We supply machine builders who make welding machines for tubes and frames. They need a six-axis arc welding robot arm with a hollow wrist, delivered on its own stand with wire feeder, torch and seam tracker. They fix it to their machine bed, plug it in and teach it. It works close to clamps and turning workpieces, where a loose torch cable gets caught. There is spatter, dust and splashed water. If power fails, every joint must hold its load.

We stock the feeder (210 × 106 × 128 mm, 6 kg) and the 350 A torch, whose cable is 22 mm thick. The drives sit in a separate cabinet. The machine bed offers a level steel pad, 420 mm square, that may be welded to; connectors and leads may overhang it at the rear. This is a middle-priced product: cost matters, but not at the expense of a missed seam. Processes and suppliers are open.

| Need | Target |
|---|---|
| Yearly volume | 2,000 |
| Payload at the flange, torch and tracker included | 10 kg |
| Load moment on axes 4 and 5 / axis 6 | 20 / 10 N m |
| Reach, vertical axis to wrist centre | 1,454 mm |
| Repeatability | ±0.1 mm |
| Travel, axes 1 to 6 (from arm upright, forearm level; forward and down is plus) | ±150°, −80 to +140°, −135 to +70°, ±170°, −90 to +115°, ±180° |
| Speed, axes 1 to 6 | 150, 150, 150, 270, 200, 600°/s |
| Height of the arm's foot above the pad | 250 mm |
| Tool face | ISO 9409-1-63-4-M6 |
| Protection | IP54 |
| Supply to the motors | 220 V, 3 kW |
| Mass, complete | 270 kg at most |

---

**1. What full stretch asks of each joint**

The worst static case is the arm straight and level, with 10 kg placed 0.2 m beyond the wrist centre; that also gives the 20 N m at the wrist. I estimate the lower arm at 35 kg, elbow 22, feeder with bracket 7, forearm 10 and wrist 4. Axis 2 then needs 9.81 × (35×0.31 + 22×0.71 + 7×0.56 + 10×1.12 + 4×1.33 + 10×1.50) = 607 N m.

| Axis | Needs, N m | Motor torque × ratio | Reducer rating | Joint rating | Brake holds | Motor rpm at top speed |
|---|---|---|---|---|---|---|
| 1 | inertia only | 4.8 × 120.9 = 580 | 490 | 460 | 967 | 3,400 |
| 2 | 607 | 6.4 × 121 = 774 | 784 | 650 | 1,210 | 3,410 |
| 3 | 181 | 3.2 × 121 = 387 | 245 | 245 | 605 | 3,410 |
| 4 | 22 | 1.27 × 89.3 = 113 | 76 | 60 | 134 | 4,480 |
| 5 | 22 | 0.64 × 125 = 80 | 31 | 31 | 162 | 4,580 |
| 6 | 10 | 0.64 × 25.6 = 16 | gears | 14 | 33 | 3,260 |

The motors run to 5,000 rpm. The figure for axis 6 includes 92 rpm to follow axis 5 at full speed. Axis 1 turns about 85 kg m² at full stretch, so its 1,225 N m peak gives 14 rad/s².

**2. The cables go through axes 1, 4 and 6, so those motors stand beside them**

Nine cables and hoses rise through axis 1. A motor on that axis would force them into an outside loop. Round the turret's 336 mm rim, ±150° takes up π × 336 × 300/360 = 880 mm of slack, swinging where the clamps are. I use a hollow cycloidal reducer with the motor 99 mm off the axis, driving through 21 and 78 teeth. The cables fill 40% of the 54 mm guard tube.

Axis 4 is hollow for the same reason. A torch cable laid round its 146 mm ring would give and take 430 mm over ±170°. Instead it runs in an acetal guide inside a 47 mm bore, and the wrist motors' leads have the 9.5 mm ring round the guide.

**3. Lengths and the side-mounted arm**

Reach is 160 + 615 + √(650² + 200²) = 1,455 mm. The 200 mm elbow rise lifts the hollow forearm over axis 3, so the feeder can sit straight behind it.

The lower arm hangs on one side of the turret. A fork would need a second bearing and a wider turret; reducer 2's own bearings already allow 2,150 N m, and axis 1's peak of 1,225 stays well within that. Six M14 screws on a 96 mm circle carry the 1,900 N m peak by friction: 1,900 / (6 × 0.048) = 6.6 kN each, which needs 44 kN of preload at a friction of 0.15. Class 12.9 gives about 100 kN; the model names no class yet, so the drawing must.

Base, turret and lower arm are ductile iron, because the same section in aluminium bends more than twice as far. From the elbow outward the load-bearing castings are A356 aluminium, where each kilogram loads axes 2 and 3.

**4. A wrist with a hole in it and little play**

The hollow unit of axis 4 has a 134 mm flange, and the fork is 129 mm wide, so that unit won't fit at axis 6. A motor on the wrist would add 1.3 kg and stand 118 mm behind its face, beside the seam. Both wrist motors therefore lie across the forearm. Axis 5 is driven by a belt and a strain-wave unit. Axis 6 is driven by a belt, a bevel pair and a 17-tooth pinion on an 87-tooth ring round the 44 mm bore.

That last pair is cut with 0.11 mm of backlash. The contact tip lies 40 mm off axis 6, so it would wander 0.11 / 34.8 × 40 = 0.13 mm. A second, sprung gear takes this up with four springs of 48 N, 29 mm from the axis. They hold up to 4 × 48 × 0.029 = 5.6 N m; a tool that loads axis 6 with more can bring the play back.

At axis 1, 0.08 mm of gear backlash becomes 0.08 / 78 / 32.5 × 1,570 = 0.05 mm at the flange. That is small enough to leave without a spring, but the reducer's own lost motion comes on top.

**5. Keeping 350 A out of the bearings**

An 8 mm phenolic flange separates torch from arm. Its two dowels are 5 mm deep and lie on opposite sides, so neither bridges it. The feeder stands on 6 mm acetal, the screws of both run in insulating bushes, and a phenolic sleeve isolates the seam tracker.

**6. Standing, stopping and finding zero**

The stand is a 170 × 10 mm tube between plates. At 1,900 N m it sees 1,900,000 / 190,000 = 10 MPa. Polyurethane buffers begin to stop axes 1 to 3 within two degrees past the ends of their travel. Axes 4 to 6 have no hard stops and rely on the controller's limits. A pin or key sets each axis to zero.

**Making it at 2,000 a year**

- Base, turret, lower arm: sand cast round cores, with 3 mm of stock on machined faces; wide pilots ground.
- Elbow housing, forearm, wrist body: gravity die cast round sand cores, sent out for T6, then machined.
- Elbow dome and two forearm covers: pressure die cast with 2.5 mm walls. Draft and open screw recesses let them leave the die.
- Flat covers, motor plates and riser plates: laser cut, so a changed hole needs no new tool. The riser is stress relieved and faced after welding.
- Gears and steel shafts: turned from 42CrMo4, with hobbed and induction-hardened gear teeth. The pulley shaft of axis 4 is turned from aluminium.
- Gaskets: die-cut nitrile.
- Bought: six servos with brakes and absolute encoders, five reducers, belts, bevel pair, bearings, seals, connectors, feeder, torch, tracker.

**Cables**

- All leads end at one connector plate on the base. The wire conduit goes straight to the feeder.
- Twelve M5 screws press the connector plate on its gasket, six of them along its long edges, at most 70 mm apart. With screws at the short sides alone, 222 mm apart, the long edges would bow (222 / 70)⁴ = 101 times as far, and splashed water could get in.
- A rubber grip in the base's neck takes the twist of axis 1. At ±167° over 0.51 m the cables see 327° a metre, against a rating of 360. In axis 4 it is 190° over 0.57 m, or 333° a metre.
- The harness, gas, air and feeder lead run inside the lower arm; the welding cable is clamped outside it. All five cross axes 2 and 3 in free loops, whose clearance from the buyer's clamps has to be worked out.
- The torch cable ends in a swivel, so axes 4 and 6 don't wring it.
- The seam tracker's 6 mm lead runs outside the forearm and wrist, in a loose loop from the feeder.

**Assembly and service**

1. Weld, face and paint the riser.
2. Build reducer 1 and its centre gear into the turret from below; add guard tube and base.
3. Fit the wired connector plate, close the cable grip from below, and bolt the base to the riser. Add motor 1.
4. Fit reducer 2, motor 2 and the lower arm.
5. Build the elbow with reducer 3 and screw it on; add motor 3 and the axis 4 drive.
6. Fit forearm and wrist. Hold the pinion in the sprung gear, turn the flange by one tooth to wind the springs, and push the pinion home. Then fit the trunnion, the wrist's left pivot, with the bevel pinion in it.
7. Hang the wrist belts, draw the slotted motor plates out to tension them, and close the covers.
8. Fit feeder, torch and tracker.

Wrist belts and motor plugs are reached under the forearm covers. The battery has its own outside lid.

**Check against the brief**

| Target | Verdict |
|---|---|
| Payload 10 kg | Not shown: axis 2 uses 93% of its rating, on estimated masses. The parts must be weighed, and lightened if they need more than 650 N m; continuous work at full stretch to be tested |
| Wrist moments | Met: ratings 60, 31 and 14 N m |
| Reach | Met: 1,455 mm |
| Repeatability | To be tested, also with 10 N m on axis 6, which overcomes the gear springs |
| Travel | Met by the joints: ±167°, −90 to +155°, −150 to +80°, ±190°, −105 to +130°, ±210°. Missed on axes 4 and 6 with the seam tracker's lead plugged in, as large turns wind it up. Cable life is to be tested |
| Speed | Met by ratio: 169, 169, 169, 301, 220, 743°/s |
| Holding without power | Standing load met by brake ratings, on axes 4 to 6 through their belts; stopping from full speed to be tested |
| Foot height, pad | Met: 250 mm, 380 mm square |
| Tool face | Met: screws, pin, 80 mm outside and 40 mm recess follow the standard. The 44 mm bore narrows to 40 mm over its last 6 mm, as a tool's spigot would have 2 mm of play all round in the plain bore. The phenolic flange's spigot narrows with it, to a 2 mm wall; it only centres the torch, which the screws hold |
| IP54 | To be tested. Spatter can reach the torch cable in the open fork: its jacket must be proved against it, or sleeved |
| 350 A | To be tested for heating of the 14 mm cable |
| 220 V, 3 kW | Voltage met; power to be tested. Lifting at full stretch and speed takes 607 × 2.95 = 1.8 kW |
| Mass | Met by estimate: 238 kg |
| 2,000 a year | Processes chosen for it; capacity to be confirmed |
| Cost | Not costed |

The first two points stay open; the last is a trade-off I accept:

- Axis 2's 1,900 N m peak exceeds the 1,764 N m rating of reducer 1's main bearings. The momentary limit must be confirmed, or acceleration cut.
- By estimate the torch cable bends to 73 mm with axis 5 at its end, and the harness to 78 mm; both are tight, at under four times the cable's thickness. The makers' least radii must be obtained, and the bows lengthened if they fall short.
- Replacing a cable in axis 1 means lifting the arm off its riser to reach the grip.

Two needs are missed, and I accept neither miss. Nothing loose may hang near the clamps, yet the seam tracker's outside lead can catch on a clamp or a turning workpiece. Axes 4 and 6 must travel ±170° and ±180°, yet large turns wind the same lead up. Before release it must run inside the forearm and wrist. Its way out at the torch, and its twist and wear inside, have to be worked out and tested. The model still shows it outside.

design.py (build123d, millimetres) builds the pieces and their assembly, and ends with product, the parts list, where each made piece names the folder of its shop programs. Part 1 of 5:

FILE: design.py
"""Six-axis arc welding robot: 10 kg payload, 1454 mm reach, hollow wrist, on its riser, with wire feeder, torch and seam tracker."""
import math
from collections import namedtuple
from contextlib import contextmanager
from functools import cache

from build123d import *


# ---------------------------------------------------------------- axes
# Each link is drawn in its own frame: x forward, y to the robot's left, z up.
SHOULDER_OUT, SHOULDER_UP = 160, 450
ARM_LENGTH = 615
ELBOW_UP = 200
FOREARM_LENGTH = 650
FLANGE_OUT = 115
RISER_HEIGHT = 250
POSE = (9, 28, 1, 0, 70, 0)
RANGES = ((-167, 167), (-90, 155), (-150, 80), (-190, 190), (-105, 130), (-210, 210))

RISER = Rot(0, 0, -90)
BASE = RISER * Pos(0, 0, RISER_HEIGHT)
TURRET = BASE * Rot(0, 0, POSE[0])
ARM = TURRET * Pos(SHOULDER_OUT, 0, SHOULDER_UP) * Rot(0, POSE[1], 0)
ELBOW = ARM * Pos(0, 0, ARM_LENGTH) * Rot(0, POSE[2], 0)
FOREARM = ELBOW * Pos(FOREARM_LENGTH, 0, ELBOW_UP) * Rot(POSE[3], 0, 0)
WRIST = FOREARM * Rot(0, POSE[4], 0)
TOOL = WRIST * Pos(FLANGE_OUT, 0, 0) * Rot(POSE[5], 0, 0)
FRAMES = (BASE, TURRET, ARM, ELBOW, FOREARM, WRIST, TOOL)

CENTRE, SHOULDER, ARM_TOP, BARREL = (0, 0), (SHOULDER_OUT, SHOULDER_UP), (0, ARM_LENGTH), (0, ELBOW_UP)

# ---------------------------------------------------------------- shop sizes
DRAFT = 1.5
STOCK = 3  # on cast faces that are machined
LEAD = 0.5  # lead-in chamfer of every seat and spigot
EDGE_BREAK = 0.3  # on the square cut edges of castings and riser plates
PLAY = 0.03  # off a spigot that slips into its seat
WIDE_SEAT, PILOT_PLAY = 0.02, 0.015  # the middle of H7 on a seat over 100, and of h6 off the pilot of a motor or reducer
TIGHT, SNUG = 0.01, 0.005  # on a bearing's journal, k5 to m5, and off its seat, K7
END_FLOAT = 0.5  # behind the bearing that doesn't locate its shaft
PRESS = 0.02  # off a hole that holds a pin
PITCH = {3: 0.5, 4: 0.7, 5: 0.8, 6: 1, 8: 1.25, 10: 1.5, 12: 1.75, 14: 2, 16: 2}
CLEAR = {3: 3.4, 4: 4.5, 5: 5.5, 6: 6.6, 8: 9, 10: 11, 12: 13.5, 14: 15.5, 16: 18}
HEAD = {3: (5.5, 2.5), 4: (7, 3), 5: (8.5, 4), 6: (10, 5), 8: (13, 6), 10: (16, 8), 14: (21, 12), 16: (24, 14)}  # ISO 4762: head, key
CORD, GROOVE_WIDTH, GROOVE_DEPTH = 1.5, 2.1, 1.15  # O-rings in a face, squeezed 23%
GASKET_THICK, GASKET_SEATED = 1, 0.8
SQUEEZE = 0.4  # a side, on grommets and the rubber in a clamp
ZERO_KEY, ZERO_PIN = 5, 6  # an axis is at zero when the key enters both its notches, or the pin both its holes


def polar(radius, angle, about=CENTRE):
    return about[0] + radius * math.cos(math.radians(angle)), about[1] + radius * math.sin(math.radians(angle))


def circle_of(count, diameter, start=0, about=CENTRE):
    return [polar(diameter / 2, start + 360 * k / count, about) for k in range(count)]


def grid_of(wide, high, about=CENTRE):
    return [(about[0] + u * wide / 2, about[1] + v * high / 2) for u, v in ((1, 1), (-1, 1), (-1, -1), (1, -1))]


def two_rows(diameter):
    return [polar(diameter / 2, side + step) for side in (0, 180) for step in (-32, 0, 32)]


def shifted(points, by):
    return [(u + by[0], v + by[1]) for u, v in points]


def belt_centres(length, small, large):
    """Distance between two pulleys for a belt of that pitch length."""
    free = length - BELT_PITCH * (small + large) / 2
    return (free + math.sqrt(free ** 2 - 2 * (BELT_PITCH * (large - small) / math.pi) ** 2)) / 4


# ---------------------------------------------------------------- bought drives
Servo = namedtuple("Servo", "side flange stator brake encoder cap pilot circle screw shaft shaft_length key rotor")
SERVO_2KW = Servo(130, 12, 112, 36, 24, 88, 110, 145, 8, 22, 50, 6, 70)
SERVO_1500W = Servo(130, 12, 78, 26, 22, 80, 110, 145, 8, 22, 50, 6, 70)
SERVO_1KW = Servo(130, 12, 70, 26, 22, 80, 110, 145, 8, 22, 50, 6, 70)
SERVO_400W = Servo(60, 7, 74, 30, 20, 50, 50, 70, 4, 14, 30, 5, 30)
SERVO_200W = Servo(60, 7, 56, 30, 20, 50, 50, 70, 4, 11, 30, 4, 30)
Keyed = namedtuple("Keyed", "shaft key")
INPUT_5, INPUT_6 = Keyed(8, 3), Keyed(12, 4)

# z = 0 is the face on which the flange seats, +z looks at the output
Reducer = namedtuple("Reducer", "outer flange body back front out out_d bore screw holes out_screw out_holes")
REDUCER_1 = Reducer(222, 18, 182, 24, 38, 46, 150, 72, 10, circle_of(8, 203, 22.5), 10, circle_of(12, 118, 15))
REDUCER_2 = Reducer(190, 14, 160, 48, 22, 28, 130, 38, 8, circle_of(16, 175, 11.25), 14, two_rows(96))
REDUCER_3 = Reducer(145, 12, 122, 41, 18, 24, 100, 26, 6, circle_of(16, 134, 11.25), 10, two_rows(72))
REDUCER_4 = Reducer(134, 11, 115, 32, 20, 25, 97, 59, 4, circle_of(16, 126, 11.25), 5, circle_of(16, 72))
REDUCER_5 = Reducer(80, -7, 63, 10, 24, 29, 40, 13, 4, circle_of(8, 72, 22.5), 5, circle_of(6, 27))

BELT_PITCH, BELT_WIDTH, BELT_LAND, BELT_BACK = 5, 9, 0.57, 1.1  # HTD 5M
PULLEY_WIDTH = 14
BELT_4, BELT_5, BELT_6 = (450, 28, 50), (540, 16, 20), (750, 16, 40)  # length, teeth of the motor's pulley and of the driven one
BELT_OFF_MOTOR = 21.5  # from a small motor's face to the middle of its belt
PLATE_THICK, PLATE_CORNER, PLATE_SCREWS, PLATE_SLIDE = 5, 11, (80, 32), 3
MOTOR_PLATE, MOTOR_WINDOW = (98, 62), (68, 65)  # under the forearm's covers
ELBOW_PLATE, ELBOW_WINDOW = (98, 68), (68, 63)  # this plate closes its window
GEAR_1_MODULE, PINION_1_TEETH, GEAR_1_TEETH, GEAR_1_WIDTH = 2, 21, 78, 18
GEAR_6_MODULE, PINION_6_TEETH, GEAR_6_TEETH, GEAR_6_WIDTH = 0.8, 17, 87, 9
BEVEL_MODULE, BEVEL_TEETH, BEVEL_WIDTH = 1, (15, 30), 5
BACKLASH_1, BACKLASH_6, BEVEL_BACKLASH = 0.02, 0.07, 0.015  # of the module, off each gear; shims set the bevel pair
SPRUNG_GEAR_WIDTH = 4.5  # springs turn it against the ring gear until each holds one flank of the pinion
Spring = namedtuple("Spring", "wire outer coils free fitted")
GEAR_SPRING = Spring(0.9, 4.5, 6, 12, 10)  # wound up by one tooth, four press with 48 N each: 5.5 N m at the flange
GEAR_6_TWIST = math.degrees(2 * BACKLASH_6 / GEAR_6_TEETH)
BEARING_6814, BEARING_6812, ROLLER_BEARING = (70, 90, 10), (60, 78, 10), (70, 100, 13)
SEALED_6814 = (*BEARING_6814, "2RS")
BEARING_6001, BEARING_6002, BEARING_6201, SHIM = (12, 28, 8), (15, 32, 9), (12, 32, 10), 0.5
SEAL_1, SEAL_6_FRONT, SEAL_6_REAR = (60, 80, 8), (80, 95, 8), (50, 58, 4)

# ---------------------------------------------------------------- end stops and cable clamps
Stop = namedtuple("Stop", "radius length block face")  # a buffer's middle and length, from the axis; width and y of the cast block that it meets
STOP_2, STOP_3 = Stop(128, 40, 36, -80), Stop(90, 24, 26, -75)
OVERRUN = 2  # degrees from the end of a range to its stop
LUG_WIDTH, LUG_END, BUFFER_THICK, BUFFER_BACK = 34, -62, 14, 2
STOP_PIN_D, STOP_PIN_DEPTH, STOP_SLEEVE = 24, 32, (38, 18)
HARNESS_D, WELD_CABLE_D, POWER_D, ENCODER_D, HOSE_D, FEEDER_LEAD_D = 22, 14, 12, 6, 6, 8
STRAP_THICK, STRAP_WIDTH = 1.5, 14
Clamp = namedtuple("Clamp", "strap insert d span cables")  # cables: the diameter of each, and its place in the insert, across and up
BUNDLE = Clamp("Bundle clamp", "Bundle insert", 40, 54, {"harness": (HARNESS_D, (6.5, 0)), "feeder": (FEEDER_LEAD_D, (-12, 0)), "gas": (HOSE_D, (-7, -12)), "air": (HOSE_D, (-7, 12))})
MOTOR_LEADS = BUNDLE._replace(insert="Motor lead insert", cables={"power 1": (POWER_D, (-8, -6)), "power 2": (POWER_D, (8, -6)), "encoder 1": (ENCODER_D, (-6, 9)), "encoder 2": (ENCODER_D, (6, 9))})
HARNESS = Clamp("Harness clamp", "Harness insert", 28, 40, {"harness": (HARNESS_D, CENTRE)})
WELD_CABLE = Clamp("Cable clamp", "Cable insert", 20, 32, {"welding": (WELD_CABLE_D, CENTRE)})


def clamp_screws(clamp, about=CENTRE, turn=0):
    return circle_of(2, clamp.span, turn, about)


def buffer_screws(stop):
    return [side * (stop.length / 2 - 6) for side in (-1, 1)]


# ---------------------------------------------------------------- riser
RISER_TOP, RISER_PLATE, RISER_FOOT, FOOT_PLATE, BED_PLATE = 350, 22, 380, 18, 20  # top and foot as faced after welding
RISER_TUBE, RISER_WALL = 170, 10
RAW_TOP, RAW_FOOT = (280, 25), (220, 20)  # diameter and thickness of the middle of each, on which nothing bears and which is left as rolled
TIE_RODS = circle_of(4, 110, 45)  # they hold the weldment while it is faced, and the holes drain the base
GUSSET, GUSSET_THICK = (50, 60), 10

# ---------------------------------------------------------------- base
FOOT, FOOT_THICK, FOOT_CAST = 340, 20, 22  # under the bolts, and as cast
FOOT_BOLTS, FOOT_DOWELS = grid_of(280, 280), [(155, -100), (155, 100)]
BASE_D, BASE_HEIGHT, BASE_WALL = 322, 128, 8
DECK_UNDER, DECK_TOP = 80, 102
WELL_FLOOR, WELL_DRAINS = 94, [polar(120, side * 20) for side in (-1, 1)]  # they empty the well round reducer 1, ahead of the cables
BOX_FACE, BOX_START, BOX_WIDTH, NECK_WIDTH = -290, -215, 244, 160
BOX_MIDDLE = (0, 74)
BOX_OPENING = (BOX_WIDTH - 40, 80)
BOX_SCREWS = shifted([(side * (BOX_WIDTH / 2 - 11), z) for side in (-1, 1) for z in (-44, 0, 44)] + [(y, z) for y in (-68, -26, 41.5) for z in (-46, 46)], BOX_MIDDLE)  # those on the long edges stand clear of the sockets' levers
STOP_1 = (-190, 0)
PORT_1, PORT_1_UP, PORT_1_FACE, PORT_1_D, PORT_1_RING = (0, 66), 88, 159.5, 5, 8  # grease inlet under reducer 1
NECK_WINDOW, NECK_MIDDLE, CABLE_GRIP_AT, CABLE_GRIP_THICK = (138, 52), (0, 55), -196, 10
GRIP_GROOVE, GRIP_SQUEEZE = (143, 57), 1.2  # cast round the window
BASE_EARTH = (-205, -55)
GUARD_BORE, GUARD_COLLAR = 54, (68, 4)
COLLAR_RELIEF = 0.05  # off the collar: reducer 1 seats on the base alone, and its O-ring holds the guard tube down

# ---------------------------------------------------------------- turret
RIM_D, RIM_UNDER, RIM_TOP = 336, 130, 150
BOWL = ((140, 152, 150, 148), (180, 174, 160, 156), (222, 190, 174, 162), (290, 196, 205, 166), (380, 196, 248, 166), (450, 196, 260, 164))  # height, rear, front, half width
BOWL_WALL, BOWL_FLOOR, BOWL_TOP, BOWL_RIGHT = 8, 158, 270, 166
SEAT_1 = 144
MOTOR_1_SEAT, MOTOR_1 = 222, (-GEAR_1_MODULE * (PINION_1_TEETH + GEAR_1_TEETH) / 2, 0)
GEAR_1_UNDER, BEARING_1_UNDER = 174, 196
GEAR_1_SCREWS = circle_of(6, 108)
BOSS_2_D, SEAT_2, MOTOR_2_SEAT = 204, -60, 16
COLUMN_REAR, COLUMN_LEFT, COLUMN_KNEE, COLUMN_FOOT = 62, 12, 350, 72  # the closed box under the shoulder; its left wall splays below the knee
COLUMN_WEB, COLUMN_WALL, COLUMN_WINDOWS = 11, 8, ((44, (126, 276)), (24, (130, 176)))  # the windows carry its core and let the sand out
STOPS_2 = [(-RANGES[1][0] + OVERRUN, -1), (-RANGES[1][1] - OVERRUN, 1)]  # turn of the arm's lug from upright, and the side that strikes
EAR_2_END, ZERO_2_RADIUS = -2, 116
PLUGS_1, PLUGS_1_SEAT, PLUGS_2 = [(34, 62)], 210, [polar(74, 90, SHOULDER)]  # each reducer's other port lies on its output side
LIFT_BOSSES, LIFT_FACE = [(side * 55, 212) for side in (-1, 1)], 172
LIFT_PADS = [point for boss in LIFT_BOSSES for point in circle_of(2, 56, 90, boss)]
FEED_WEB, FEED_WEB_TOPS = 30, (220, 198)  # they tie the lifting bosses to the drum, and feed the motor seat and both rings as the iron freezes
CLAMP_PAD, HARNESS_CLAMP, WELD_CLAMP = 246, (14, -118), (-43, -118)
TURRET_COVER_SCREWS, TURRET_COVER_SEAT = [(-152, 90), (-100, 133), (-34, 155)], 272
MOTOR_CLAMP = (-10, 100)  # for the cables of motors 1 and 2, on the cover

# ---------------------------------------------------------------- lower arm
ARM_SIDE = ((0, 0, 90), (836, 340, -800), (0, ARM_LENGTH, 73), (1403, 250, 1500))  # circles x, z, radius
ARM_ROWS = ((-110, -81, -133), (0, -81, -137), (90, -86, -156), (200, -98, -183), (310, -104, -188), (420, -100, -180), (530, -82, -148), (615, -73, -130), (710, -73, -124))  # z, inner face, crown
ARM_CROWN = 420
HUB_2_FACE, HUB_3_FACE, POCKET_2_FLOOR, POCKET_3_FLOOR = -84, -76, -115, -104
POCKET_2, POCKET_3 = ((0, 0, 75), (-20, 122, 42)), ((0, ARM_LENGTH, 59), (-20, 486, 42))
TUNNEL = ((110, -16, 92, -118, -149), (200, -26, 112, -112, -170), (310, -30, 112, -113, -175), (420, -27, 108, -109, -167), (510, -17, 92, -107, -141))  # z, middle, width, floor, roof
ARM_CLAMPS, ARM_CLAMP_FACE = [(-27, 194), (-27, 420)], -190
POCKET_CLAMP_SEAT, POCKET_CLAMP = -120, (-22, 98)  # at the tunnel's lower mouth; from there up the harness is free to follow axis 3
ARM_LUGS = [(STOP_2, STOP_2.radius), (STOP_3, ARM_LENGTH - STOP_3.radius)]

# ---------------------------------------------------------------- elbow housing
ELBOW_SIDE = ((-60, -57, 25), (22, -22, 60), (222, 160, 24), (116, 176, 24), (52, 125, -40), (-60, 60, 25))
ELBOW_RIGHT, ELBOW_LEFT, ELBOW_WALL = -26, 50, 7
BOSS_3_D, SEAT_3, MOTOR_3_SEAT = 156, -56, 55
STOPS_3 = [(180 + RANGES[2][0] - OVERRUN, 1), (180 + RANGES[2][1] + OVERRUN, -1)]
ZERO_3_RADIUS = 96
ROOM_3_END = 34
BARREL_D, BARREL_REAR, SEAT_4 = 140, 88, 256
MOTOR_4_SEAT, MOTOR_4 = 137, (belt_centres(*BELT_4), ELBOW_UP)
BEARING_4_REAR, BEARING_4_FLOAT = 138, 0.3  # its inner ring lies between a shoulder and a circlip, and its outer ring floats
CIRCLIP_4_GROOVE, CIRCLIP_4_THICK, CIRCLIP_4_EDGE = (67, 2.65), 2.5, 4.5  # DIN 471 for a shaft of 70
BELT_ARM = ((0, ELBOW_UP, 68), (168, ELBOW_UP - 21, 24), (168, ELBOW_UP + 21, 24))  # circles y, z, radius
BELT_ROOM = ((*BARREL, 56), (173, ELBOW_UP - 26, 9), (173, ELBOW_UP + 26, 9))
BELT_COVER_SCREWS = shifted([(-61, 0), (10, 60), (10, -60), (100, 47), (100, -47), (186, 0)], BARREL)
DOME, DOME_MIDDLE, DOME_CORNER, DOME_SEAT, DOME_DEPTH = (144, 150), (164, 186), 40, -112, 46
SPOUT_ANGLE, SPOUT_LENGTH, SPOUT_WIDTH = 226, 118, 52
SPOUT_NOTCH = (32, 28)
SPOUT_CORE, SPOUT_CORE_FLOOR = ((82, 119, 7), (84, 125, 7)), -4  # circles x, z, radius; it hollows the spout's root
SHELF_EDGE, SHELF_THICK = 45, 6  # for the harness clamp under the dome
DOME_CLAMP = polar(SHELF_EDGE + 9, SPOUT_ANGLE, DOME_MIDDLE)
DOME_SCREWS = [(64, 20, 0), (64, -20, 0), (8, -67, 270), (-10, 67, 90), (-64, 10, 180)]  # from the dome's middle, and the way each notch opens
BRACKET_FACE, BRACKET_SCREWS = -88, [(2, -44), (2, 0), (2, 44)]
PLUGS_3 = [(30, 20)]
GROMMET, GROMMET_HOLE, GROMMET_FACE, GROMMET_RIM = (112, 66), 42, 55, (48, 3)
CABLE_PLATE_D, CABLE_PLATE_SCREWS = 70, circle_of(4, 59, 45, GROMMET)
INPUT_4_REAR, INPUT_4_HUB, INPUT_4_BORE, INPUT_4_SCREWS = 39, 64, 51.5, circle_of(6, 58)
LINER_D, LINER_WALL, LINER_SUNK, LINER_REAR, LINER_BUSH_D = 50, 1.5, 7, 85, 58
TORCH_CABLE_D, GUIDE_D, GUIDE_WALL, GUIDE_REAR = 22, 28, 1.5, 28  # the guide keeps the torch cable off the wrist motors' leads, which have a ring 9.5 wide between it and the liner
GUIDE_HOLE, GUIDE_HOLE_AT, GUIDE_PROUD = 42, (0, -3), 5  # in the forearm's rear wall
WRIST_POWER_D, LEAD_D = 6.5, 5  # 4 x 0.5 mm2 with the brake's pair; three screened encoder pairs
# diameter and place of each lead in the elbow's grommet, and in the ring round the guide
IN_GROMMET = {name: (d, polar(17.5 - d / 2, angle)) for name, d, angle in (("power 3", 11, 90), ("encoder 3", LEAD_D, 34), ("encoder 4", LEAD_D, -4), ("power 4", 7, -46),
                                                                           ("encoder 5", LEAD_D, -88), ("power 5", WRIST_POWER_D, -129), ("power 6", WRIST_POWER_D, -173), ("encoder 6", LEAD_D, 146))}
IN_LINER = {name: (IN_GROMMET[name][0], polar((GUIDE_D / 2 + LINER_D / 2 - LINER_WALL) / 2, angle)) for name, angle in (("encoder 6", -126), ("power 6", -103), ("power 5", -77), ("encoder 5", -54))}

# ---------------------------------------------------------------- forearm, about the wrist's centre
FOREARM_SIDE = ((0, 0, 50), (-225, -323, 420), (-350, 62, 35), (-369, 10, 16), (-265, -400, -400))
FOREARM_HALF, FORK_HALF, FORK_DEPTH, FORK_ROOT = 74.5, 64.5, 176, 62
FOREARM_SEAT = SEAT_4 + REDUCER_4.out - FOREARM_LENGTH
FOREARM_REAR, FOREARM_WALL, RING_D = -392, 12, 146
BRIDGE_UNDER = 19
BRIDGE_FLOOR, BRIDGE_FRONT, BRIDGE_HALF = 25, -182, 58  # inside
ROOT_CORE, ROOT_CORE_TOP = ((-190, 14), (-156, BRIDGE_HALF, 6), (-190, BRIDGE_HALF)), 86  # it hollows the root of each cheek
BRIDGE_SCREWS = [p for p in REDUCER_4.out_holes if p[1] > BRIDGE_FLOOR + 5]  # driven through plugged holes in the bridge's front
FOREARM_SCREWS = [p for p in REDUCER_4.out_holes if p[1] < BRIDGE_UNDER] + BRIDGE_SCREWS
WRIST_MOTOR_UP, WRIST_MOTOR_SEAT = 58, 66
MOTOR_5, MOTOR_6 = [(-math.sqrt(belt_centres(*belt) ** 2 - WRIST_MOTOR_UP ** 2), WRIST_MOTOR_UP) for belt in (BELT_5, BELT_6)]
WRIST_MOTORS = ((-1, MOTOR_5), (1, MOTOR_6))  # the side of its belt, and its place
HAND_WINDOW, HAND_WINDOW_OFF = (42, 48), 6  # in the cheek that faces each motor's plugs
LEAD_HOLE, LEAD_HOLE_AT, LEAD_HOLE_OUT, LEADS_APART = 20, (MOTOR_5[0] + MOTOR_6[0]) / 2, 30, 8
ZERO_5_NIB = (52, 0)
SEAT_5, RECESS_FLOOR = -68, 69
COVER_WALL, COVER_LUG = 2.5, 6
COVER_THREAD = 6.3  # its hole ends blind in the cheek
COVER_CROWN = ((-400, 22), (-190, 28), (60, 22))
COVER_SCREWS = [(44.5, 0, 0), (-62, 62.5, 67), (-150, 84.5, 80), (-378.5, 45, 180), (-258, 6, 270), (-125, -16, 250)]
CREST_SCREWS = {-1: (-280, 88, 97), 1: (-238, 91.5, 92)}  # one more on each side; the left one stands ahead of the window of motor 6
SPARE_THREADS_TOP, SPARE_THREADS_UP, SPARE_THREADS_UNDER = [(-158, side * 60) for side in (-1, 1)], 95, [(-200, side * 36) for side in (-1, 1)]  # for the user's cable clips; a screw closes each

# ---------------------------------------------------------------- wrist
BLOCK, BLOCK_CORNER, BLOCK_REAR, BLOCK_FACE = (126, 114), 26, 45, 89
EAR_RADIUS, EAR_REAR, EAR_INSIDE = 44, -48, -30
SHAFT_6 = (GEAR_6_MODULE * (PINION_6_TEETH + GEAR_6_TEETH) / 2, 0)
TRUNNION_SEAT, TRUNNION_PILOT, TRUNNION_LENGTH, TRUNNION_SCREWS = 61, 37, 18.5, grid_of(24, 44)
TRUNNION_SHOULDER, TRUNNION_END_ROOM = 64, 0.3  # the bearing's inner ring lies between this shoulder and a spacer
EAR_BOSS, EAR_CORE, EAR_COVER_THICK = 20, 31, 5  # the pilot's bore runs through the left ear, for the driver of reducer 5's screws
SHAFT_CORE_REACH = 38  # each way from axis 5, along the pinion shaft
CAP_THICK, CAP_SCREWS, END_CAP_SCREWS = 8, grid_of(94, 84), shifted([(0, -23), (0, 23)], SHAFT_6)
ROLLER_REAR, GEAR_ROOM_FLOOR, GEAR_6_REAR, CLAMP_RING_D, CLAMP_RING_THICK = 72, 52, 55, 78, 3
CIRCLIP_GROOVE, CIRCLIP_THICK, SPRUNG_GEAR_FLOAT = (47, 2.15), 2, 0.3  # DIN 471 for a shaft of 50
SHAFT_6_REAR, WHEEL_BACK, BEARING_6_FRONT = -47, 19, 32.5
SHIM_6 = BEARING_6_FRONT + BEARING_6002[2]
WHEEL_PIN, PINION_PIN, PINION_SHOULDER = 15, 21.4, 17.4  # from the bevel pair's apex
PINION_HUB_END = PINION_SHOULDER + BEARING_6001[2]
CAP_SPIGOT = ROLLER_BEARING[1] - 0.2
PLUG_6, EAR_PLUG, EAR_HIGH = (62, 0), (-27, SHAFT_6[0]), 62
FLANGE_D, FLANGE_SCREWS, FLANGE_PIN = 80, circle_of(4, 63, 45), [polar(31.5, 90)]  # ISO 9409-1-63-4-M6: 80 h8, pin hole 6 H7
FLANGE_BORE = 44
FLANGE_MOUTH = (40, 6)  # the tool face's centring recess: diameter, and length at the front of the bore
GEAR_6_CIRCLE, GEAR_DOWEL_D, GEAR_DOWEL_SUNK, GEAR_SCREW_SUNK = 58, 3, 6, 3.3
GEAR_6_SCREWS, GEAR_DOWEL = circle_of(4, GEAR_6_CIRCLE, 30) + circle_of(4, GEAR_6_CIRCLE, 60), [polar(GEAR_6_CIRCLE / 2, 45)]
SPRING_TURNS, SPRING_POCKET, SPRING_POCKET_CORNER, SPRING_POCKET_DEPTH = range(0, 360, 90), (5.2, 13.2), 1.6, 2.4  # a free spring just fills it between its corners
SPIGOT_5 = (16, 7)  # on the output of reducer 5

# ---------------------------------------------------------------- welding gear
FEEDER, FEEDER_MIDDLE, FEEDER_UNDER = (210, 106, 128), (-115, -7), 108
FEEDER_SCREWS = grid_of(90, 26, (-157, 15))
BRACKET_THICK, BRACKET_WEB, INSULATOR_THICK = 6, -34, 6
TORCH_BEND_AT, TORCH_BEND, TORCH_BEND_RADIUS, TORCH_STRAIGHT = 262, 22, 90, 18
TORCH_TURN, TRACKER_TURN = 200, 20  # about axis 6
TRACKER_CLAMP_AT, TRACKER_CLAMP_THICK, TORCH_STEM = 168, 20, 26
NECK_NUT_AT, SLEEVE_D, SLEEVE_COLLAR = 197, 30, (40, 3)  # the sleeve keeps the welding current out of the tracker
TRACKER_LEAN, TRACKER_PLATE_THICK = 12, 6
TORCH_INSULATOR, MOUNT_PLATE, MOUNT_PIN = 8, 8, [polar(31.5, 270)]
BUSH_HOLE, BUSH_COLLAR, WASHER_M6 = 8.5, 2, 1.6  # insulating bushes round the screws of torch mount and feeder


# ================================================================ modelling helpers
WAYS = {"+X": (1, 0, 0), "-X": (-1, 0, 0), "+Y": (0, 1, 0), "-Y": (0, -1, 0), "+Z": (0, 0, 1), "-Z": (0, 0, -1)}
PLANES = {"X": Plane.YZ, "Y": Plane.XZ, "Z": Plane.XY}
UP, DOWN = (Align.CENTER, Align.CENTER, Align.MIN), (Align.CENTER, Align.CENTER, Align.MAX)


def spot(way, level, point=CENTRE):
    """The point at that level along an axis; point gives the two other coordinates, in their order."""
    u, v = point
    return {"X": (level, u, v), "Y": (u, level, v), "Z": (u, v, level)}[way[-1]]


def at(way, level, point=CENTRE, turn=0):
    """A place whose z looks that way."""
    return Location(Plane(spot(way, level, point), (0, 1, 0) if way[1] == "X" else (1, 0, 0), WAYS[way])) * Rot(0, 0, turn)


def wrap(circles, inset=0):
    """The outline that runs anticlockwise round circles (u, v, radius), on tangents; a negative radius is a hollow."""
    circles = [(Vector(u, v), r - inset) for u, v, r in circles]
    runs = []
    for (a, ra), (b, rb) in zip(circles, circles[1:] + circles[:1]):
        out = (b - a).normalized().rotate(Axis.Z, -math.degrees(math.acos((ra - rb) / (b - a).length)))
        runs.append((a + out * ra, b + out * rb))
    with BuildSketch() as sketch:
        with BuildLine():
            for (a, b), (c, _) in zip(runs, runs[1:] + runs[:1]):
                Line(a, b)
                TangentArc(b, c, tangent=b - a)
        make_face()
    return sketch.sketch


def outline(*corners):
    """A polygon; a third number rounds that corner."""
    with BuildSketch() as sketch:
        with BuildLine():
            Polyline(*[c[:2] for c in corners], close=True)
        make_face()
        for c in corners:
            if len(c) > 2:
                fillet(sketch.vertices().sort_by_distance((*c[:2], 0))[0], c[2])
    return sketch.sketch


def oblong(wide, high, radius=0, about=CENTRE, turn=0):
    with BuildSketch() as sketch:
        with Locations(about):
            if 2 * radius == min(wide, high):
                SlotOverall(max(wide, high), 2 * radius, rotation=turn + 90 * (high > wide))
            elif radius:
                RectangleRounded(wide, high, radius, rotation=turn)
            else:
                Rectangle(wide, high, rotation=turn)
    return sketch.sketch


def disc(diameter, about=CENTRE):
    with BuildSketch() as sketch:
        with Locations(Pos(*about) * Rot(0, 0, 37)):
            Circle(diameter / 2)
    return sketch.sketch


def prism(sketch, axis, start, end, draft=0, edge=0):
    """A sketch extruded along an axis. It narrows toward the end by the draft, and its far edge may be rounded."""
    face = sketch.face()
    with BuildPart() as part:
        extrude(face if face.normal_at().Z > 0 else -face, abs(end - start), taper=draft)
        if edge:
            fillet(part.faces().sort_by(Axis.Z)[-1].edges(), edge)
    solid = part.solid() if (end > start) != (axis == "Y") else part.solid().mirror(Plane.XY)
    return solid.moved(Pos(spot(axis, start)) * Location(PLANES[axis]))


def parted(sketch, axis, low, parting, high, edge=0, draft=DRAFT):
    """A sketch extruded both ways from the parting, with draft."""
    with BuildPart() as part:
        add(prism(sketch, axis, parting, low, draft, edge))
        add(prism(sketch, axis, parting, high, draft, edge))
    return part.part


def stepped(*steps, inside=False):
    """One side (radius, z) of a turned piece, from steps (diameter, from, to); every outer corner has its lead-in."""
    points, way = [], 1 if inside else -1
    for k, (d, a, b) in enumerate(steps):
        free = [not 0 <= n < len(steps) or way * (steps[n][0] - d) > 3 * LEAD for n in (k - 1, k + 1)]
        points += [(d / 2 + way * LEAD, a), (d / 2, a + LEAD)] if free[0] else [(d / 2, a)]
        points += [(d / 2, b - LEAD), (d / 2 + way * LEAD, b)] if free[1] else [(d / 2, b)]
    return points


def turn_about_z(outside, inside=()):
    """Revolves a stepped outside and bore into the part that is being built."""
    outer = stepped(*outside)
    inner = stepped(*inside, inside=True) if inside else [(0, outer[0][1]), (0, outer[-1][1])]
    revolve(Plane.XZ * outline(*outer, *inner[::-1]), Axis.Z)


# Machined features. way: where the face looks; level: where it lies along that axis; depths run into the piece.
Facing = namedtuple("Facing", "name way level")  # all that stands above the level
Bore = namedtuple("Bore", "name way level points d depth cored fit", defaults=(0, False))  # cored: the hole that is there before
Pocket = namedtuple("Pocket", "name way level points size radius depth")
LeadIn = namedtuple("LeadIn", "name way level points d")  # at the far mouth of a bore that is cut from the other side
Drilled = namedtuple("Drilled", "name way level points d depth")
Reamed = namedtuple("Reamed", "name way level points d depth")
Tapped = namedtuple("Tapped", "name way level points d depth drill pitch", defaults=(0, 0))


def above(way, level, by):
    return level + by * sum(WAYS[way])


def spotface(name, way, level, points, d, cored=0, stock=STOCK + 1):
    return Bore(name, way, above(way, level, stock), points, d, stock, cored)


def pad(name, way, level, points, size, radius, stock=STOCK + 1):
    return Pocket(name, way, above(way, level, stock), points, size, radius, stock)


def tap_drill(cut):
    """Diameter and depth of the hole under a thread, and the pitch."""
    pitch = cut.pitch or PITCH[cut.d]
    return round(cut.d - pitch + 0.01, 1), cut.drill or cut.depth + 3 * pitch, pitch


def machine(cuts):
    """Cuts a list of features into the part that is being built."""
    for cut in cuts:
        with Locations(*[at(cut.way, cut.level, p) for p in getattr(cut, "points", [CENTRE])]):
            if isinstance(cut, Facing):
                Box(2000, 2000, 50, align=UP, mode=Mode.SUBTRACT)
            elif isinstance(cut, Pocket):
                add(prism(oblong(*cut.size, cut.radius), "Z", -cut.depth, 0), mode=Mode.SUBTRACT)
            elif isinstance(cut, LeadIn):
                Cone(cut.d / 2 - LEAD, cut.d / 2 + LEAD, 2 * LEAD, align=DOWN, mode=Mode.SUBTRACT)
            else:
                r = cut.d / 2
                wall = [(r, 0), (r, -cut.depth)]
                if isinstance(cut, Bore) and cut.fit:
                    wall[:1] = [(r + LEAD, 0), (r, -LEAD)]
                if isinstance(cut, Tapped) and tap_drill(cut)[1] > cut.depth:
                    core, deep, _ = tap_drill(cut)
                    wall += [(core / 2, -cut.depth), (core / 2, -deep)]
                add(Solid.revolve((Plane.XZ * outline((0, 0), *wall, (0, wall[-1][1]))).face(), 360, Axis.Z), mode=Mode.SUBTRACT)


def cast(skin, rooms):
    """Starts the part that is being built as a casting: its outer body less its cored rooms."""
    add(skin)
    for room in rooms:
        add(room, mode=Mode.SUBTRACT)


def plate_seat(name, way, level, middle, plate, stock):
    """Seat and threads for a slotted motor plate."""
    size = (plate[0] + 2 * PLATE_SLIDE + 1, max(plate[1], MOTOR_WINDOW[1]) + 1)
    return [pad(f"{name} plate seat", way, level, [middle], size, PLATE_CORNER + 1, stock), Tapped(f"{name} plate screws", way, level, grid_of(*PLATE_SCREWS, middle), 4, 10, 14)]


def zero_notch(way, level, point, size, depth):
    return Pocket("zero notch", way, level, [point], size, ZERO_KEY / 2, depth)


def taper_ports(name, way, level, points, drill):
    """For DIN 906 plugs M10 x 1."""
    return Tapped(name, way, level, points, 10, 11, drill, 1)


def stop_block(stop, turn, side, about=CENTRE):
    """Outlines of a block that meets the arm's buffer squarely, and of the ear that ties it to its boss."""
    near, far, outer = LUG_WIDTH / 2 + BUFFER_THICK, LUG_WIDTH / 2 + BUFFER_THICK + stop.block, stop.radius + stop.length / 2
    block = oblong(stop.block, stop.length, 5, (side * (near + far) / 2, stop.radius - 2))
    corners = (far + 8, stop.radius / 3), (far + 2, outer, 6), (near - 2, outer, 6), (near - 14, stop.radius / 2)
    ear = outline(*[(side * across, *rest) for across, *rest in corners][::side])
    return [Pos(*about) * Rot(0, 0, turn) * shape for shape in (block, ear)]


# ================================================================ base
CARRIER_1 = SEAT_1 - REDUCER_1.out
FIXTURE_HOLES = grid_of(196, 312)
BASE_TOOLING = [Drilled("fixture", "-Z", -STOCK, FIXTURE_HOLES, 7, 26)]
BASE_CUTS = [
    Facing("foot", "-Z", 0),
    spotface("deck underside", "-Z", DECK_UNDER, [CENTRE], 146, 50),
    Drilled("foot bolts", "-Z", 0, FOOT_BOLTS, CLEAR[16], FOOT_CAST + 1),
    Reamed("foot dowels", "-Z", 0, FOOT_DOWELS, 12, FOOT_CAST + 1),
    Facing("rim", "+Z", BASE_HEIGHT),
    spotface("deck", "+Z", DECK_TOP, [CENTRE], 184, 50),
    Bore("reducer pilot", "+Z", DECK_TOP, [CENTRE], REDUCER_1.out_d + WIDE_SEAT, DECK_TOP - CARRIER_1, 50, True),
    Bore("guard tube collar", "+Z", CARRIER_1, [CENTRE], *GUARD_COLLAR, 50, True),
    Bore("cable way", "+Z", CARRIER_1 - GUARD_COLLAR[1], [CENTRE], 58, 15, 50),
    spotface("bolt seats", "+Z", FOOT_THICK, FOOT_BOLTS, 34, CLEAR[16], STOCK),
    Drilled("carrier screws", "+Z", CARRIER_1, REDUCER_1.out_holes, CLEAR[10], CARRIER_1 - DECK_UNDER),
    Drilled("drains", "+Z", WELL_FLOOR, WELL_DRAINS, CLEAR[10], WELL_FLOOR - DECK_UNDER),
    Bore("stop pin", "+Z", BASE_HEIGHT, [STOP_1], STOP_PIN_D, STOP_PIN_DEPTH, 0, True),
    Drilled("grease way", "+Z", CARRIER_1, [PORT_1], PORT_1_D, CARRIER_1 - PORT_1_UP),
    zero_notch("+Z", BASE_HEIGHT, (BASE_D / 2 - 6, 0), (20, ZERO_KEY), 3),
    Tapped("earth screw", "+Z", BASE_HEIGHT, [BASE_EARTH], 5, 10),
    Facing("connector face", "-X", BOX_FACE),
    Tapped("connector plate screws", "-X", BOX_FACE, BOX_SCREWS, 5, 10),
]
BASE_PORTS = [taper_ports("axis 1 grease inlet", "+Y", PORT_1_FACE, [(0, PORT_1_UP)], PORT_1_FACE - PORT_1[1] + 3)]


@cache
def base_skin():
    parting, top = FOOT_CAST, BASE_HEIGHT + STOCK
    rear, half, neck = BOX_FACE - STOCK - 1, BOX_WIDTH / 2, NECK_WIDTH / 2
    with BuildSketch() as plan:
        Circle(BASE_D / 2)
        add(outline((0, neck), (BOX_START, neck, 6), (BOX_START, half, 10), (rear, half, 6), (rear, -half, 6), (BOX_START, -half, 10), (BOX_START, -neck, 6), (0, -neck)))
        fillet([v for v in plan.vertices() if abs(abs(v.Y) - neck) < 0.01 and v.X > -BASE_D / 2], 16)
    with BuildPart() as skin:
        add(prism(oblong(FOOT, FOOT, 14), "Z", parting, -STOCK, DRAFT))
        add(prism(disc(BASE_D - 0.2), "Z", parting, top, DRAFT))
        fillet(skin.edges(Select.LAST).filter_by(lambda e: e.length > 3 * BASE_D).sort_by(Axis.Z)[0], 6)
        add(prism(plan.sketch, "Z", parting, top, DRAFT))
        add([prism(disc(20, point), "Z", -2 * STOCK, 5, 10) for point in FIXTURE_HOLES], mode=Mode.SUBTRACT)
    return skin.part


@cache
def base_rooms():
    inner = BASE_D - 2 * BASE_WALL
    grease_rib = prism(outline((-12, PORT_1_UP - 10, 4), (12, PORT_1_UP - 10, 4), (10, PORT_1_UP + 10, 3), (-10, PORT_1_UP + 10, 3)), "Y", PORT_1[1], BASE_D / 2)
    with BuildPart() as well:  # round the reducer
        add(prism(disc(inner - 6), "Z", BASE_HEIGHT + 2 * STOCK, WELL_FLOOR, DRAFT, 6))
        add(prism(disc(178), "Z", DECK_UNDER, DECK_TOP + STOCK, 5), mode=Mode.SUBTRACT)
        add(grease_rib, mode=Mode.SUBTRACT)
    with BuildPart() as cellar:  # cable room under the deck, and the way to the connector box
        add(prism(disc(inner), "Z", -2 * STOCK, DECK_UNDER + 2, DRAFT, 8))
        add(prism(disc(142), "Z", DECK_TOP, DECK_UNDER - STOCK, 2), mode=Mode.SUBTRACT)
        with PolarLocations(0, 4, 45):  # ribs
            add(prism(outline((84, 90), (84, 76), (170, 10), (170, 90)), "Y", -4, 4), mode=Mode.SUBTRACT)
        add(prism(disc(50), "Z", DECK_UNDER - 10, DECK_TOP + 2 * STOCK))
        add(prism(oblong(*NECK_WINDOW, 8, NECK_MIDDLE), "X", -120, -230))
        add(prism(oblong(*GRIP_GROOVE, 10, NECK_MIDDLE), "X", CABLE_GRIP_AT, CABLE_GRIP_AT + CABLE_GRIP_THICK))
        for start, end in ((CABLE_GRIP_AT - 5, -230), (CABLE_GRIP_AT + CABLE_GRIP_THICK + 5, -BASE_D / 2 - 2)):  # each side of the grip's bulkhead
            add(prism(oblong(NECK_WIDTH - 20, 76, 8, (0, 66.5)), "X", start, end))
        add(prism(oblong(BOX_WIDTH - 22, 90, 8, (0, 74)), "X", BOX_START - 10, BOX_FACE + 16))
        add(prism(outline((BOX_START - 12, -NECK_WIDTH / 2), (BOX_START + 2, 12 - NECK_WIDTH / 2), (BOX_START + 2, NECK_WIDTH / 2 - 12), (BOX_START - 12, NECK_WIDTH / 2)), "Z", 38, 94))  # the neck's flared mouth
        add(prism(oblong(*BOX_OPENING, 8, BOX_MIDDLE), "X", BOX_FACE + 20, BOX_FACE - 2 * STOCK))
        add(grease_rib, mode=Mode.SUBTRACT)
        add(prism(oblong(60, 50, 20, (STOP_1[0] + 6, 0)), "Z", BASE_HEIGHT, BASE_HEIGHT - STOP_PIN_DEPTH - 6, 0, 5), mode=Mode.SUBTRACT)  # boss for the stop pin
    return well.part, cellar.part


def make_base():
    with BuildPart() as base:
        cast(base_skin(), base_rooms())
        machine(BASE_TOOLING + BASE_CUTS + BASE_PORTS)
    return base.part


# ================================================================ turret
STOP_BLOCKS_2 = [tuple(round(v) for v in stop_block(STOP_2, *stop, SHOULDER)[0].face().center())[:2] for stop in STOPS_2]
TURRET_TOOLING = [Drilled("fixture", "-Z", SEAT_1, circle_of(4, 266, 45), 7, 15), Drilled("shoulder fixture", "-Y", STOP_2.face, circle_of(2, 20, 90, STOP_BLOCKS_2[0]), 7, EAR_2_END - STOP_2.face + 1)]
ZERO_2 = polar(ZERO_2_RADIUS, 90, SHOULDER)
TURRET_CUTS = [
    spotface("reducer 1 seat", "-Z", SEAT_1, [CENTRE], 228, 176),
    Bore("reducer 1 pilot", "-Z", SEAT_1, [CENTRE], REDUCER_1.body + WIDE_SEAT, REDUCER_1.back + 2, 176, True),
    spotface("bearing boss", "-Z", BEARING_1_UNDER, [CENTRE], 104, 64),
    Bore("centre gear bearing", "-Z", BEARING_1_UNDER, [CENTRE], BEARING_6814[1] - SNUG, BEARING_6814[2] + END_FLOAT, 64, True),
    Bore("lip seal", "-Z", BEARING_1_UNDER + BEARING_6814[2] + END_FLOAT, [CENTRE], SEAL_1[1], SEAL_1[2] + 1 - END_FLOAT, 64, True),
    Bore("cable way", "-Z", BEARING_1_UNDER + BEARING_6814[2] + SEAL_1[2] + 1, [CENTRE], 67, 11, 64),
    Tapped("reducer 1 screws", "-Z", SEAT_1, REDUCER_1.holes, 10, 19),
    zero_notch("-Z", RIM_UNDER, (RIM_D / 2 + 5, 0), (56, ZERO_KEY), 4),
    pad("motor 1 seat", "+Z", MOTOR_1_SEAT, [MOTOR_1], (138, 138), 28),
    Bore("motor 1 pilot", "+Z", MOTOR_1_SEAT, [MOTOR_1], SERVO_1500W.pilot + WIDE_SEAT, 6, 56, True),
    Tapped("motor 1 screws", "+Z", MOTOR_1_SEAT, circle_of(4, SERVO_1500W.circle, 45, MOTOR_1), 8, 15),
    spotface("plug seat", "+Z", PLUGS_1_SEAT, PLUGS_1, 24),
    Tapped("axis 1 grease port", "+Z", PLUGS_1_SEAT, PLUGS_1, 8, 11, 18),
    pad("clamp pad", "+Z", CLAMP_PAD, [(-9, HARNESS_CLAMP[1])], (130, 24), 10),
    spotface("cover seats", "+Z", TURRET_COVER_SEAT, TURRET_COVER_SCREWS, 22),
    Tapped("clamp screws", "+Z", CLAMP_PAD, clamp_screws(BUNDLE, HARNESS_CLAMP) + clamp_screws(WELD_CABLE, WELD_CLAMP), 5, 13),
    Tapped("cover screws", "+Z", TURRET_COVER_SEAT, TURRET_COVER_SCREWS, 5, 12),
    spotface("reducer 2 seat", "-Y", SEAT_2, [SHOULDER], 212, 154),
    Bore("reducer 2 pilot", "-Y", SEAT_2, [SHOULDER], REDUCER_2.body + WIDE_SEAT, REDUCER_2.back + 3, 154, True),
    Bore("motor 2 pilot", "-Y", SEAT_2 + REDUCER_2.back + 4, [SHOULDER], SERVO_2KW.pilot + WIDE_SEAT, MOTOR_2_SEAT - SEAT_2 - REDUCER_2.back - 1, 104, True),  # in line with the reducer's
    Tapped("reducer 2 screws", "-Y", SEAT_2, shifted(REDUCER_2.holes, SHOULDER), 8, 18),
    Reamed("zero pin", "+Y", 4, [ZERO_2], ZERO_PIN, 3 - SEAT_2),
    spotface("motor 2 seat", "+Y", MOTOR_2_SEAT, [SHOULDER], 172, 104),
    LeadIn("motor 2 pilot", "+Y", MOTOR_2_SEAT, [SHOULDER], SERVO_2KW.pilot + WIDE_SEAT),
    Tapped("motor 2 screws", "+Y", MOTOR_2_SEAT, circle_of(4, SERVO_2KW.circle, 45, SHOULDER), 8, 15),
    Tapped("axis 2 grease port", "+Y", MOTOR_2_SEAT, PLUGS_2, 8, 11, 27),
    pad("lifting pads", "+Y", LIFT_FACE, LIFT_BOSSES, (42, 94), 10, 2 * STOCK),
    Tapped("lifting bracket threads", "+Y", LIFT_FACE, LIFT_PADS, 8, 13),
]


def bowl(inset=0):
    """The turret's wall, in six tangent panels: egg-shaped sections that lean forward under the shoulder."""
    sections = []
    for z, rear, front, half in BOWL:
        radii = [((front if math.cos(a) > 0 else rear) - inset, half - inset, a) for a in (math.radians(15 * k + 97.5) for k in range(24))]
        points = [Vector(u * math.cos(a), v * math.sin(a), z) for u, v, a in radii]
        ring, seams = Edge.make_spline(points, periodic=True, parameters=list(range(25))), [0.0, *points[4::4], 1.0]
        sections.append(Wire([ring.trim(start, end) for start, end in zip(seams, seams[1:])]))
    return Solid.make_loft(sections)


@cache
def shoulder_boss():
    with BuildPart() as boss:
        add(prism(disc(BOSS_2_D + 2, SHOULDER), "Y", 0, SEAT_2 - STOCK, DRAFT))
        add(prism(disc(BOSS_2_D + 2, SHOULDER), "Y", 0, MOTOR_2_SEAT + 2, DRAFT, 12))
        for turn, side in STOPS_2:
            block, ear = stop_block(STOP_2, turn, side, SHOULDER)
            add(prism(ear, "Y", SEAT_2 + 3, EAR_2_END))
            add(prism(block, "Y", SEAT_2 + 4, STOP_2.face, 0, 2))
        add(parted(oblong(30, 42, 5, polar(ZERO_2_RADIUS - 9, 90, SHOULDER)), "Y", SEAT_2 + 2, 0, 4, 2))  # zero mark block
    return boss.part

def shoulder_column():
    """Right, rear and left wall of the box that carries the shoulder's twist down to the floor; the bowl closes its front."""
    right, front, top, low = SEAT_2 + 2, 300, SHOULDER_UP - 20, BOWL_FLOOR - 8
    with BuildPart() as column:
        add(prism(outline((right, low), (COLUMN_FOOT + 24, low), (COLUMN_FOOT - 6, low + 24, 30), (COLUMN_LEFT, COLUMN_KNEE, 60), (COLUMN_LEFT, top), (right, top)), "X", front, COLUMN_REAR))
        inside = outline((right + COLUMN_WEB, low - 13), (COLUMN_FOOT - 3, low - 13), (COLUMN_LEFT - COLUMN_WALL, COLUMN_KNEE, 68), (COLUMN_LEFT - COLUMN_WALL, top + 20), (right + COLUMN_WEB, top + 20))
        add(prism(inside, "X", front, COLUMN_REAR + COLUMN_WALL, 0, 8), mode=Mode.SUBTRACT)
        add(prism(outline((10, low), (COLUMN_REAR, low), (COLUMN_REAR, top - 30), (46, top - 30), (46, 200, 34), (10, 200)), "Y", right, right + COLUMN_WEB))  # the web runs out on the drum
        for diameter, point in COLUMN_WINDOWS:
            add(prism(disc(diameter, point), "Y", 0, COLUMN_FOOT + 30), mode=Mode.SUBTRACT)
    return column.part


@cache
def turret_skin():
    with BuildPart() as skin:
        add(bowl())
        revolve(Rot(0, 0, 50) * (Plane.XZ * outline((0, RIM_UNDER - 3), (RIM_D / 2, RIM_UNDER + 1, 2), (RIM_D / 2, RIM_TOP, 6), (0, RIM_TOP + 12))), Axis.Z)
        add(parted(oblong(48, 16, 3, (172, 140)), "Y", -30, 0, 30) & prism(outline((140, -25), (168, -25), (203, -10), (203, 10), (168, 25), (140, 25)), "Z", RIM_UNDER, RIM_TOP))  # stop lug of axis 1
        add(shoulder_boss())
        for boss in LIFT_BOSSES:
            add(prism(oblong(34, 86, 12, boss), "Y", 120, LIFT_FACE + STOCK, DRAFT))  # flats at their ends, for the vise
    return skin.part


@cache
def turret_rooms():
    with BuildPart() as open_top:
        add(bowl(BOWL_WALL))
        add(prism(disc(600), "Z", 100, BOWL_FLOOR), mode=Mode.SUBTRACT)
        add(shoulder_column(), mode=Mode.SUBTRACT)
        for (x, z), top in zip(LIFT_BOSSES, FEED_WEB_TOPS):
            add(prism(oblong(28, 84, 13, (x, z)), "Y", 142, 180), mode=Mode.SUBTRACT)
            add(prism(oblong(FEED_WEB, 2 * (top - BOWL_FLOOR), 6, (x, BOWL_FLOOR)), "Y", 60, 180), mode=Mode.SUBTRACT)
        add(prism(outline((-180, BOWL_RIGHT), (SEAT_2 + 2, BOWL_RIGHT, 30), (SEAT_2 + 2, 460), (-180, 460)), "X", -220, 290))  # low right wall
        add(prism(outline((MOTOR_2_SEAT - 8, 460), (MOTOR_2_SEAT - 8, 444), (118, 346, 120), (158, BOWL_TOP + 1, 12), (180, BOWL_TOP + 1), (180, 460)), "X", -220, 290))  # sweep of the left wall
        add(prism(disc(174, SHOULDER), "Y", MOTOR_2_SEAT, 180))  # room for motor 2
        add(prism(outline((-220, BOWL_TOP), (50, BOWL_TOP, 30), (60, 460), (-220, 460)), "Y", -180, 180))  # open back
        add(shoulder_boss(), mode=Mode.SUBTRACT)
        drum = outline((0, 150), (118, 150), (116, 176, 6), (98, 176, 4), (96, 204, 10), (54, 204, 4), (52, 220, 4), (0, 220))  # over the gears
        revolve(Rot(0, 0, 50) * (Plane.XZ * drum), Axis.Z, mode=Mode.SUBTRACT)
        add(prism(oblong(134, 134, 27, MOTOR_1), "Z", 200, MOTOR_1_SEAT + STOCK), mode=Mode.SUBTRACT)
        add(prism(disc(76, MOTOR_1), "Z", 150, 202), mode=Mode.SUBTRACT)
        for point in PLUGS_1:
            add(prism(disc(20, point), "Z", 200, PLUGS_1_SEAT + STOCK), mode=Mode.SUBTRACT)
        add(prism(outline((-72, 150), (62, 150), (49, CLAMP_PAD + STOCK), (-67, CLAMP_PAD + STOCK)), "Y", HARNESS_CLAMP[1] - 7, HARNESS_CLAMP[1] + 7), mode=Mode.SUBTRACT)  # post for the clamps
        for point in TURRET_COVER_SCREWS:
            add(prism(disc(14, point), "Z", 250, TURRET_COVER_SEAT + STOCK), mode=Mode.SUBTRACT)
    with BuildPart() as gear_room:
        section = outline((0, 120), (150, 120), (148, 144, 4), (118, 144), (114, SEAT_1 - STOCK), (88, SEAT_1 - STOCK), (88, 195, 4), (32, 195), (32, 226), (0, 226))
        revolve(Rot(0, 0, 50) * (Plane.XZ * section), Axis.Z)
        add(prism(disc(56, MOTOR_1), "Z", MOTOR_1_SEAT + 2 * STOCK, 158, 0, 4))
    with BuildPart() as shoulder_room:
        add(prism(disc(154, SHOULDER), "Y", SEAT_2 - 2 * STOCK, SEAT_2 + REDUCER_2.back + 4))
        add(prism(disc(104, SHOULDER), "Y", SEAT_2, MOTOR_2_SEAT + 2 * STOCK))
    return open_top.part, gear_room.part, shoulder_room.part


def make_turret():
    with BuildPart() as turret:
        cast(turret_skin(), turret_rooms())
        machine(TURRET_TOOLING + TURRET_CUTS)
    return turret.part


# ================================================================ lower arm
ARM_CLAMP_SCREWS = [point for middle in ARM_CLAMPS for point in clamp_screws(WELD_CABLE, middle)]
LOWER_ARM_TOOLING = [  # all go through, for the fixture's screws
    Reamed("zero pins", "+Y", LUG_END, [(0, ZERO_2_RADIUS), (0, ARM_LENGTH - ZERO_3_RADIUS)], ZERO_PIN, LUG_END - POCKET_2_FLOOR + 3),
    Drilled("tooling holes", "+Y", HUB_3_FACE, [(-48, 124), (-48, 496)], 6, 44),
]
GREASE_WELLS = [Bore("grease well", "+Y", face + 2 * STOCK, [hub], 26, 18) for face, hub in ((HUB_2_FACE, CENTRE), (HUB_3_FACE, ARM_TOP))]
LOWER_ARM_CUTS = [
    spotface("shoulder hub", "+Y", HUB_2_FACE, [CENTRE], 200, 0, 6),
    spotface("elbow hub", "+Y", HUB_3_FACE, [ARM_TOP], 156, 0, 6),
    Bore("reducer 2 pilot", "+Y", HUB_2_FACE, [CENTRE], REDUCER_2.out_d + WIDE_SEAT, 4, 0, True),
    Bore("reducer 3 pilot", "+Y", HUB_3_FACE, [ARM_TOP], REDUCER_3.out_d, 4, 0, True),
    Drilled("shoulder screws", "+Y", HUB_2_FACE - 4, REDUCER_2.out_holes, CLEAR[14], 31),
    Drilled("elbow screws", "+Y", HUB_3_FACE - 4, shifted(REDUCER_3.out_holes, ARM_TOP), CLEAR[10], 28),
    *(Pocket("buffer seats", "+Y", LUG_END, [(side * (LUG_WIDTH / 2 + 11), z) for side in (-1, 1)], (22, stop.length + 24), 10, LUG_END - stop.face + 2) for stop, z in ARM_LUGS),
    spotface("shoulder screw seats", "-Y", POCKET_2_FLOOR, [CENTRE], 124),
    spotface("elbow screw seats", "-Y", POCKET_3_FLOOR, [ARM_TOP], 94),
    pad("clamp pads", "-Y", ARM_CLAMP_FACE, ARM_CLAMPS, (60, 28), 10, 2 * STOCK),
    Tapped("clamp screws", "-Y", ARM_CLAMP_FACE, ARM_CLAMP_SCREWS, 5, 11),
    pad("pocket clamp seat", "-Y", POCKET_CLAMP_SEAT, [POCKET_CLAMP], (72, 22), 8, STOCK),
    Tapped("pocket clamp screws", "-Y", POCKET_CLAMP_SEAT, clamp_screws(BUNDLE, POCKET_CLAMP), 5, 11),
    Tapped("axis 2 grease port", "-Y", POCKET_2_FLOOR, [CENTRE], 8, 11, 28),
    Tapped("axis 3 grease port", "-Y", POCKET_3_FLOOR, [ARM_TOP], 8, 11, 25),
]
BUFFER_HOLES = [Tapped("buffer screws", way, above(way, 0, LUG_WIDTH / 2), [((LUG_END + stop.face) / 2, z + along) for stop, z in ARM_LUGS for along in buffer_screws(stop)], 4, 8) for way in ("+X", "-X")]


@cache
def lower_arm_skin():
    sections = []
    for z, inner, crown in ARM_ROWS:  # the sideways bow: a flat inner face and a crowned outer one
        edge = crown + 135 ** 2 / (2 * ARM_CROWN)
        corners = [Vector(115, edge, z), Vector(115, inner, z), Vector(-155, inner, z), Vector(-155, edge, z)]
        sections.append(Wire([*(Edge.make_line(a, b) for a, b in zip(corners, corners[1:])), Edge.make_three_point_arc(corners[3], (-20, crown, z), corners[0])]))
    with BuildPart() as skin:
        add(prism(wrap(ARM_SIDE, -1), "Y", -55, -200, DRAFT))
        add(Solid.make_loft(sections), mode=Mode.INTERSECT)
        outer, inner = skin.faces().sort_by(SortBy.AREA)[-2:].sort_by(Axis.Y)
        fillet(outer.edges() + inner.edges(), 8)
        for stop, z in ARM_LUGS:
            add(prism(oblong(LUG_WIDTH + 2 * STOCK, stop.length + 2, 3, (0, z)), "Y", -100, LUG_END, DRAFT, 1))
        for point in ARM_CLAMPS:
            add(prism(oblong(50, 20, 3, point), "Y", -170, ARM_CLAMP_FACE - STOCK, DRAFT))
    return skin.part


@cache
def lower_arm_rooms():
    with BuildPart() as room:
        loft([Pos(0, 0, z) * oblong(wide, floor - roof, 14, (x, (floor + roof) / 2)) for z, x, wide, floor, roof in TUNNEL])
        add(prism(wrap(POCKET_2), "Y", -200, POCKET_2_FLOOR - 2, 0, 6))
        add(prism(wrap(POCKET_3), "Y", -200, POCKET_3_FLOOR - 2, 0, 6))
        add(prism(oblong(68, 18, 6, POCKET_CLAMP), "Y", POCKET_CLAMP_SEAT + 12, POCKET_CLAMP_SEAT - 2), mode=Mode.SUBTRACT)
    return (room.part,)


def make_lower_arm():
    with BuildPart() as arm:
        cast(lower_arm_skin(), lower_arm_rooms())
        machine(LOWER_ARM_TOOLING + GREASE_WELLS + LOWER_ARM_CUTS + BUFFER_HOLES)
    return arm.part


# ================================================================ elbow housing
DOME_POINTS = shifted([s[:2] for s in DOME_SCREWS], DOME_MIDDLE)
DOME_CLAMP_SCREWS = clamp_screws(HARNESS, DOME_CLAMP, SPOUT_ANGLE + 90)
JUNCTION, JUNCTION_SEAT = (176, 200), -76
JUNCTION_SCREWS = shifted([(-32, 0), (32, 0)], JUNCTION)
JUNCTION_PLUGS = {name: (162 + 5 * k, -104 if k % 2 else -117) for k, name in enumerate(("encoder 6", "power 6", "power 5", "encoder 5", "power 3", "power 4", "encoder 3", "encoder 4"))}  # in two staggered rows
STOP_EARS_3 = [tuple(round(v) for v in stop_block(STOP_3, *stop)[1].face().center())[:2] for stop in STOPS_3]
ELBOW_TOOLING = [Drilled("tooling holes", "-Y", SEAT_3 - STOCK, [(0, -85), (-67, 69)], 8, 110)]  # for the screws of the milling fixture
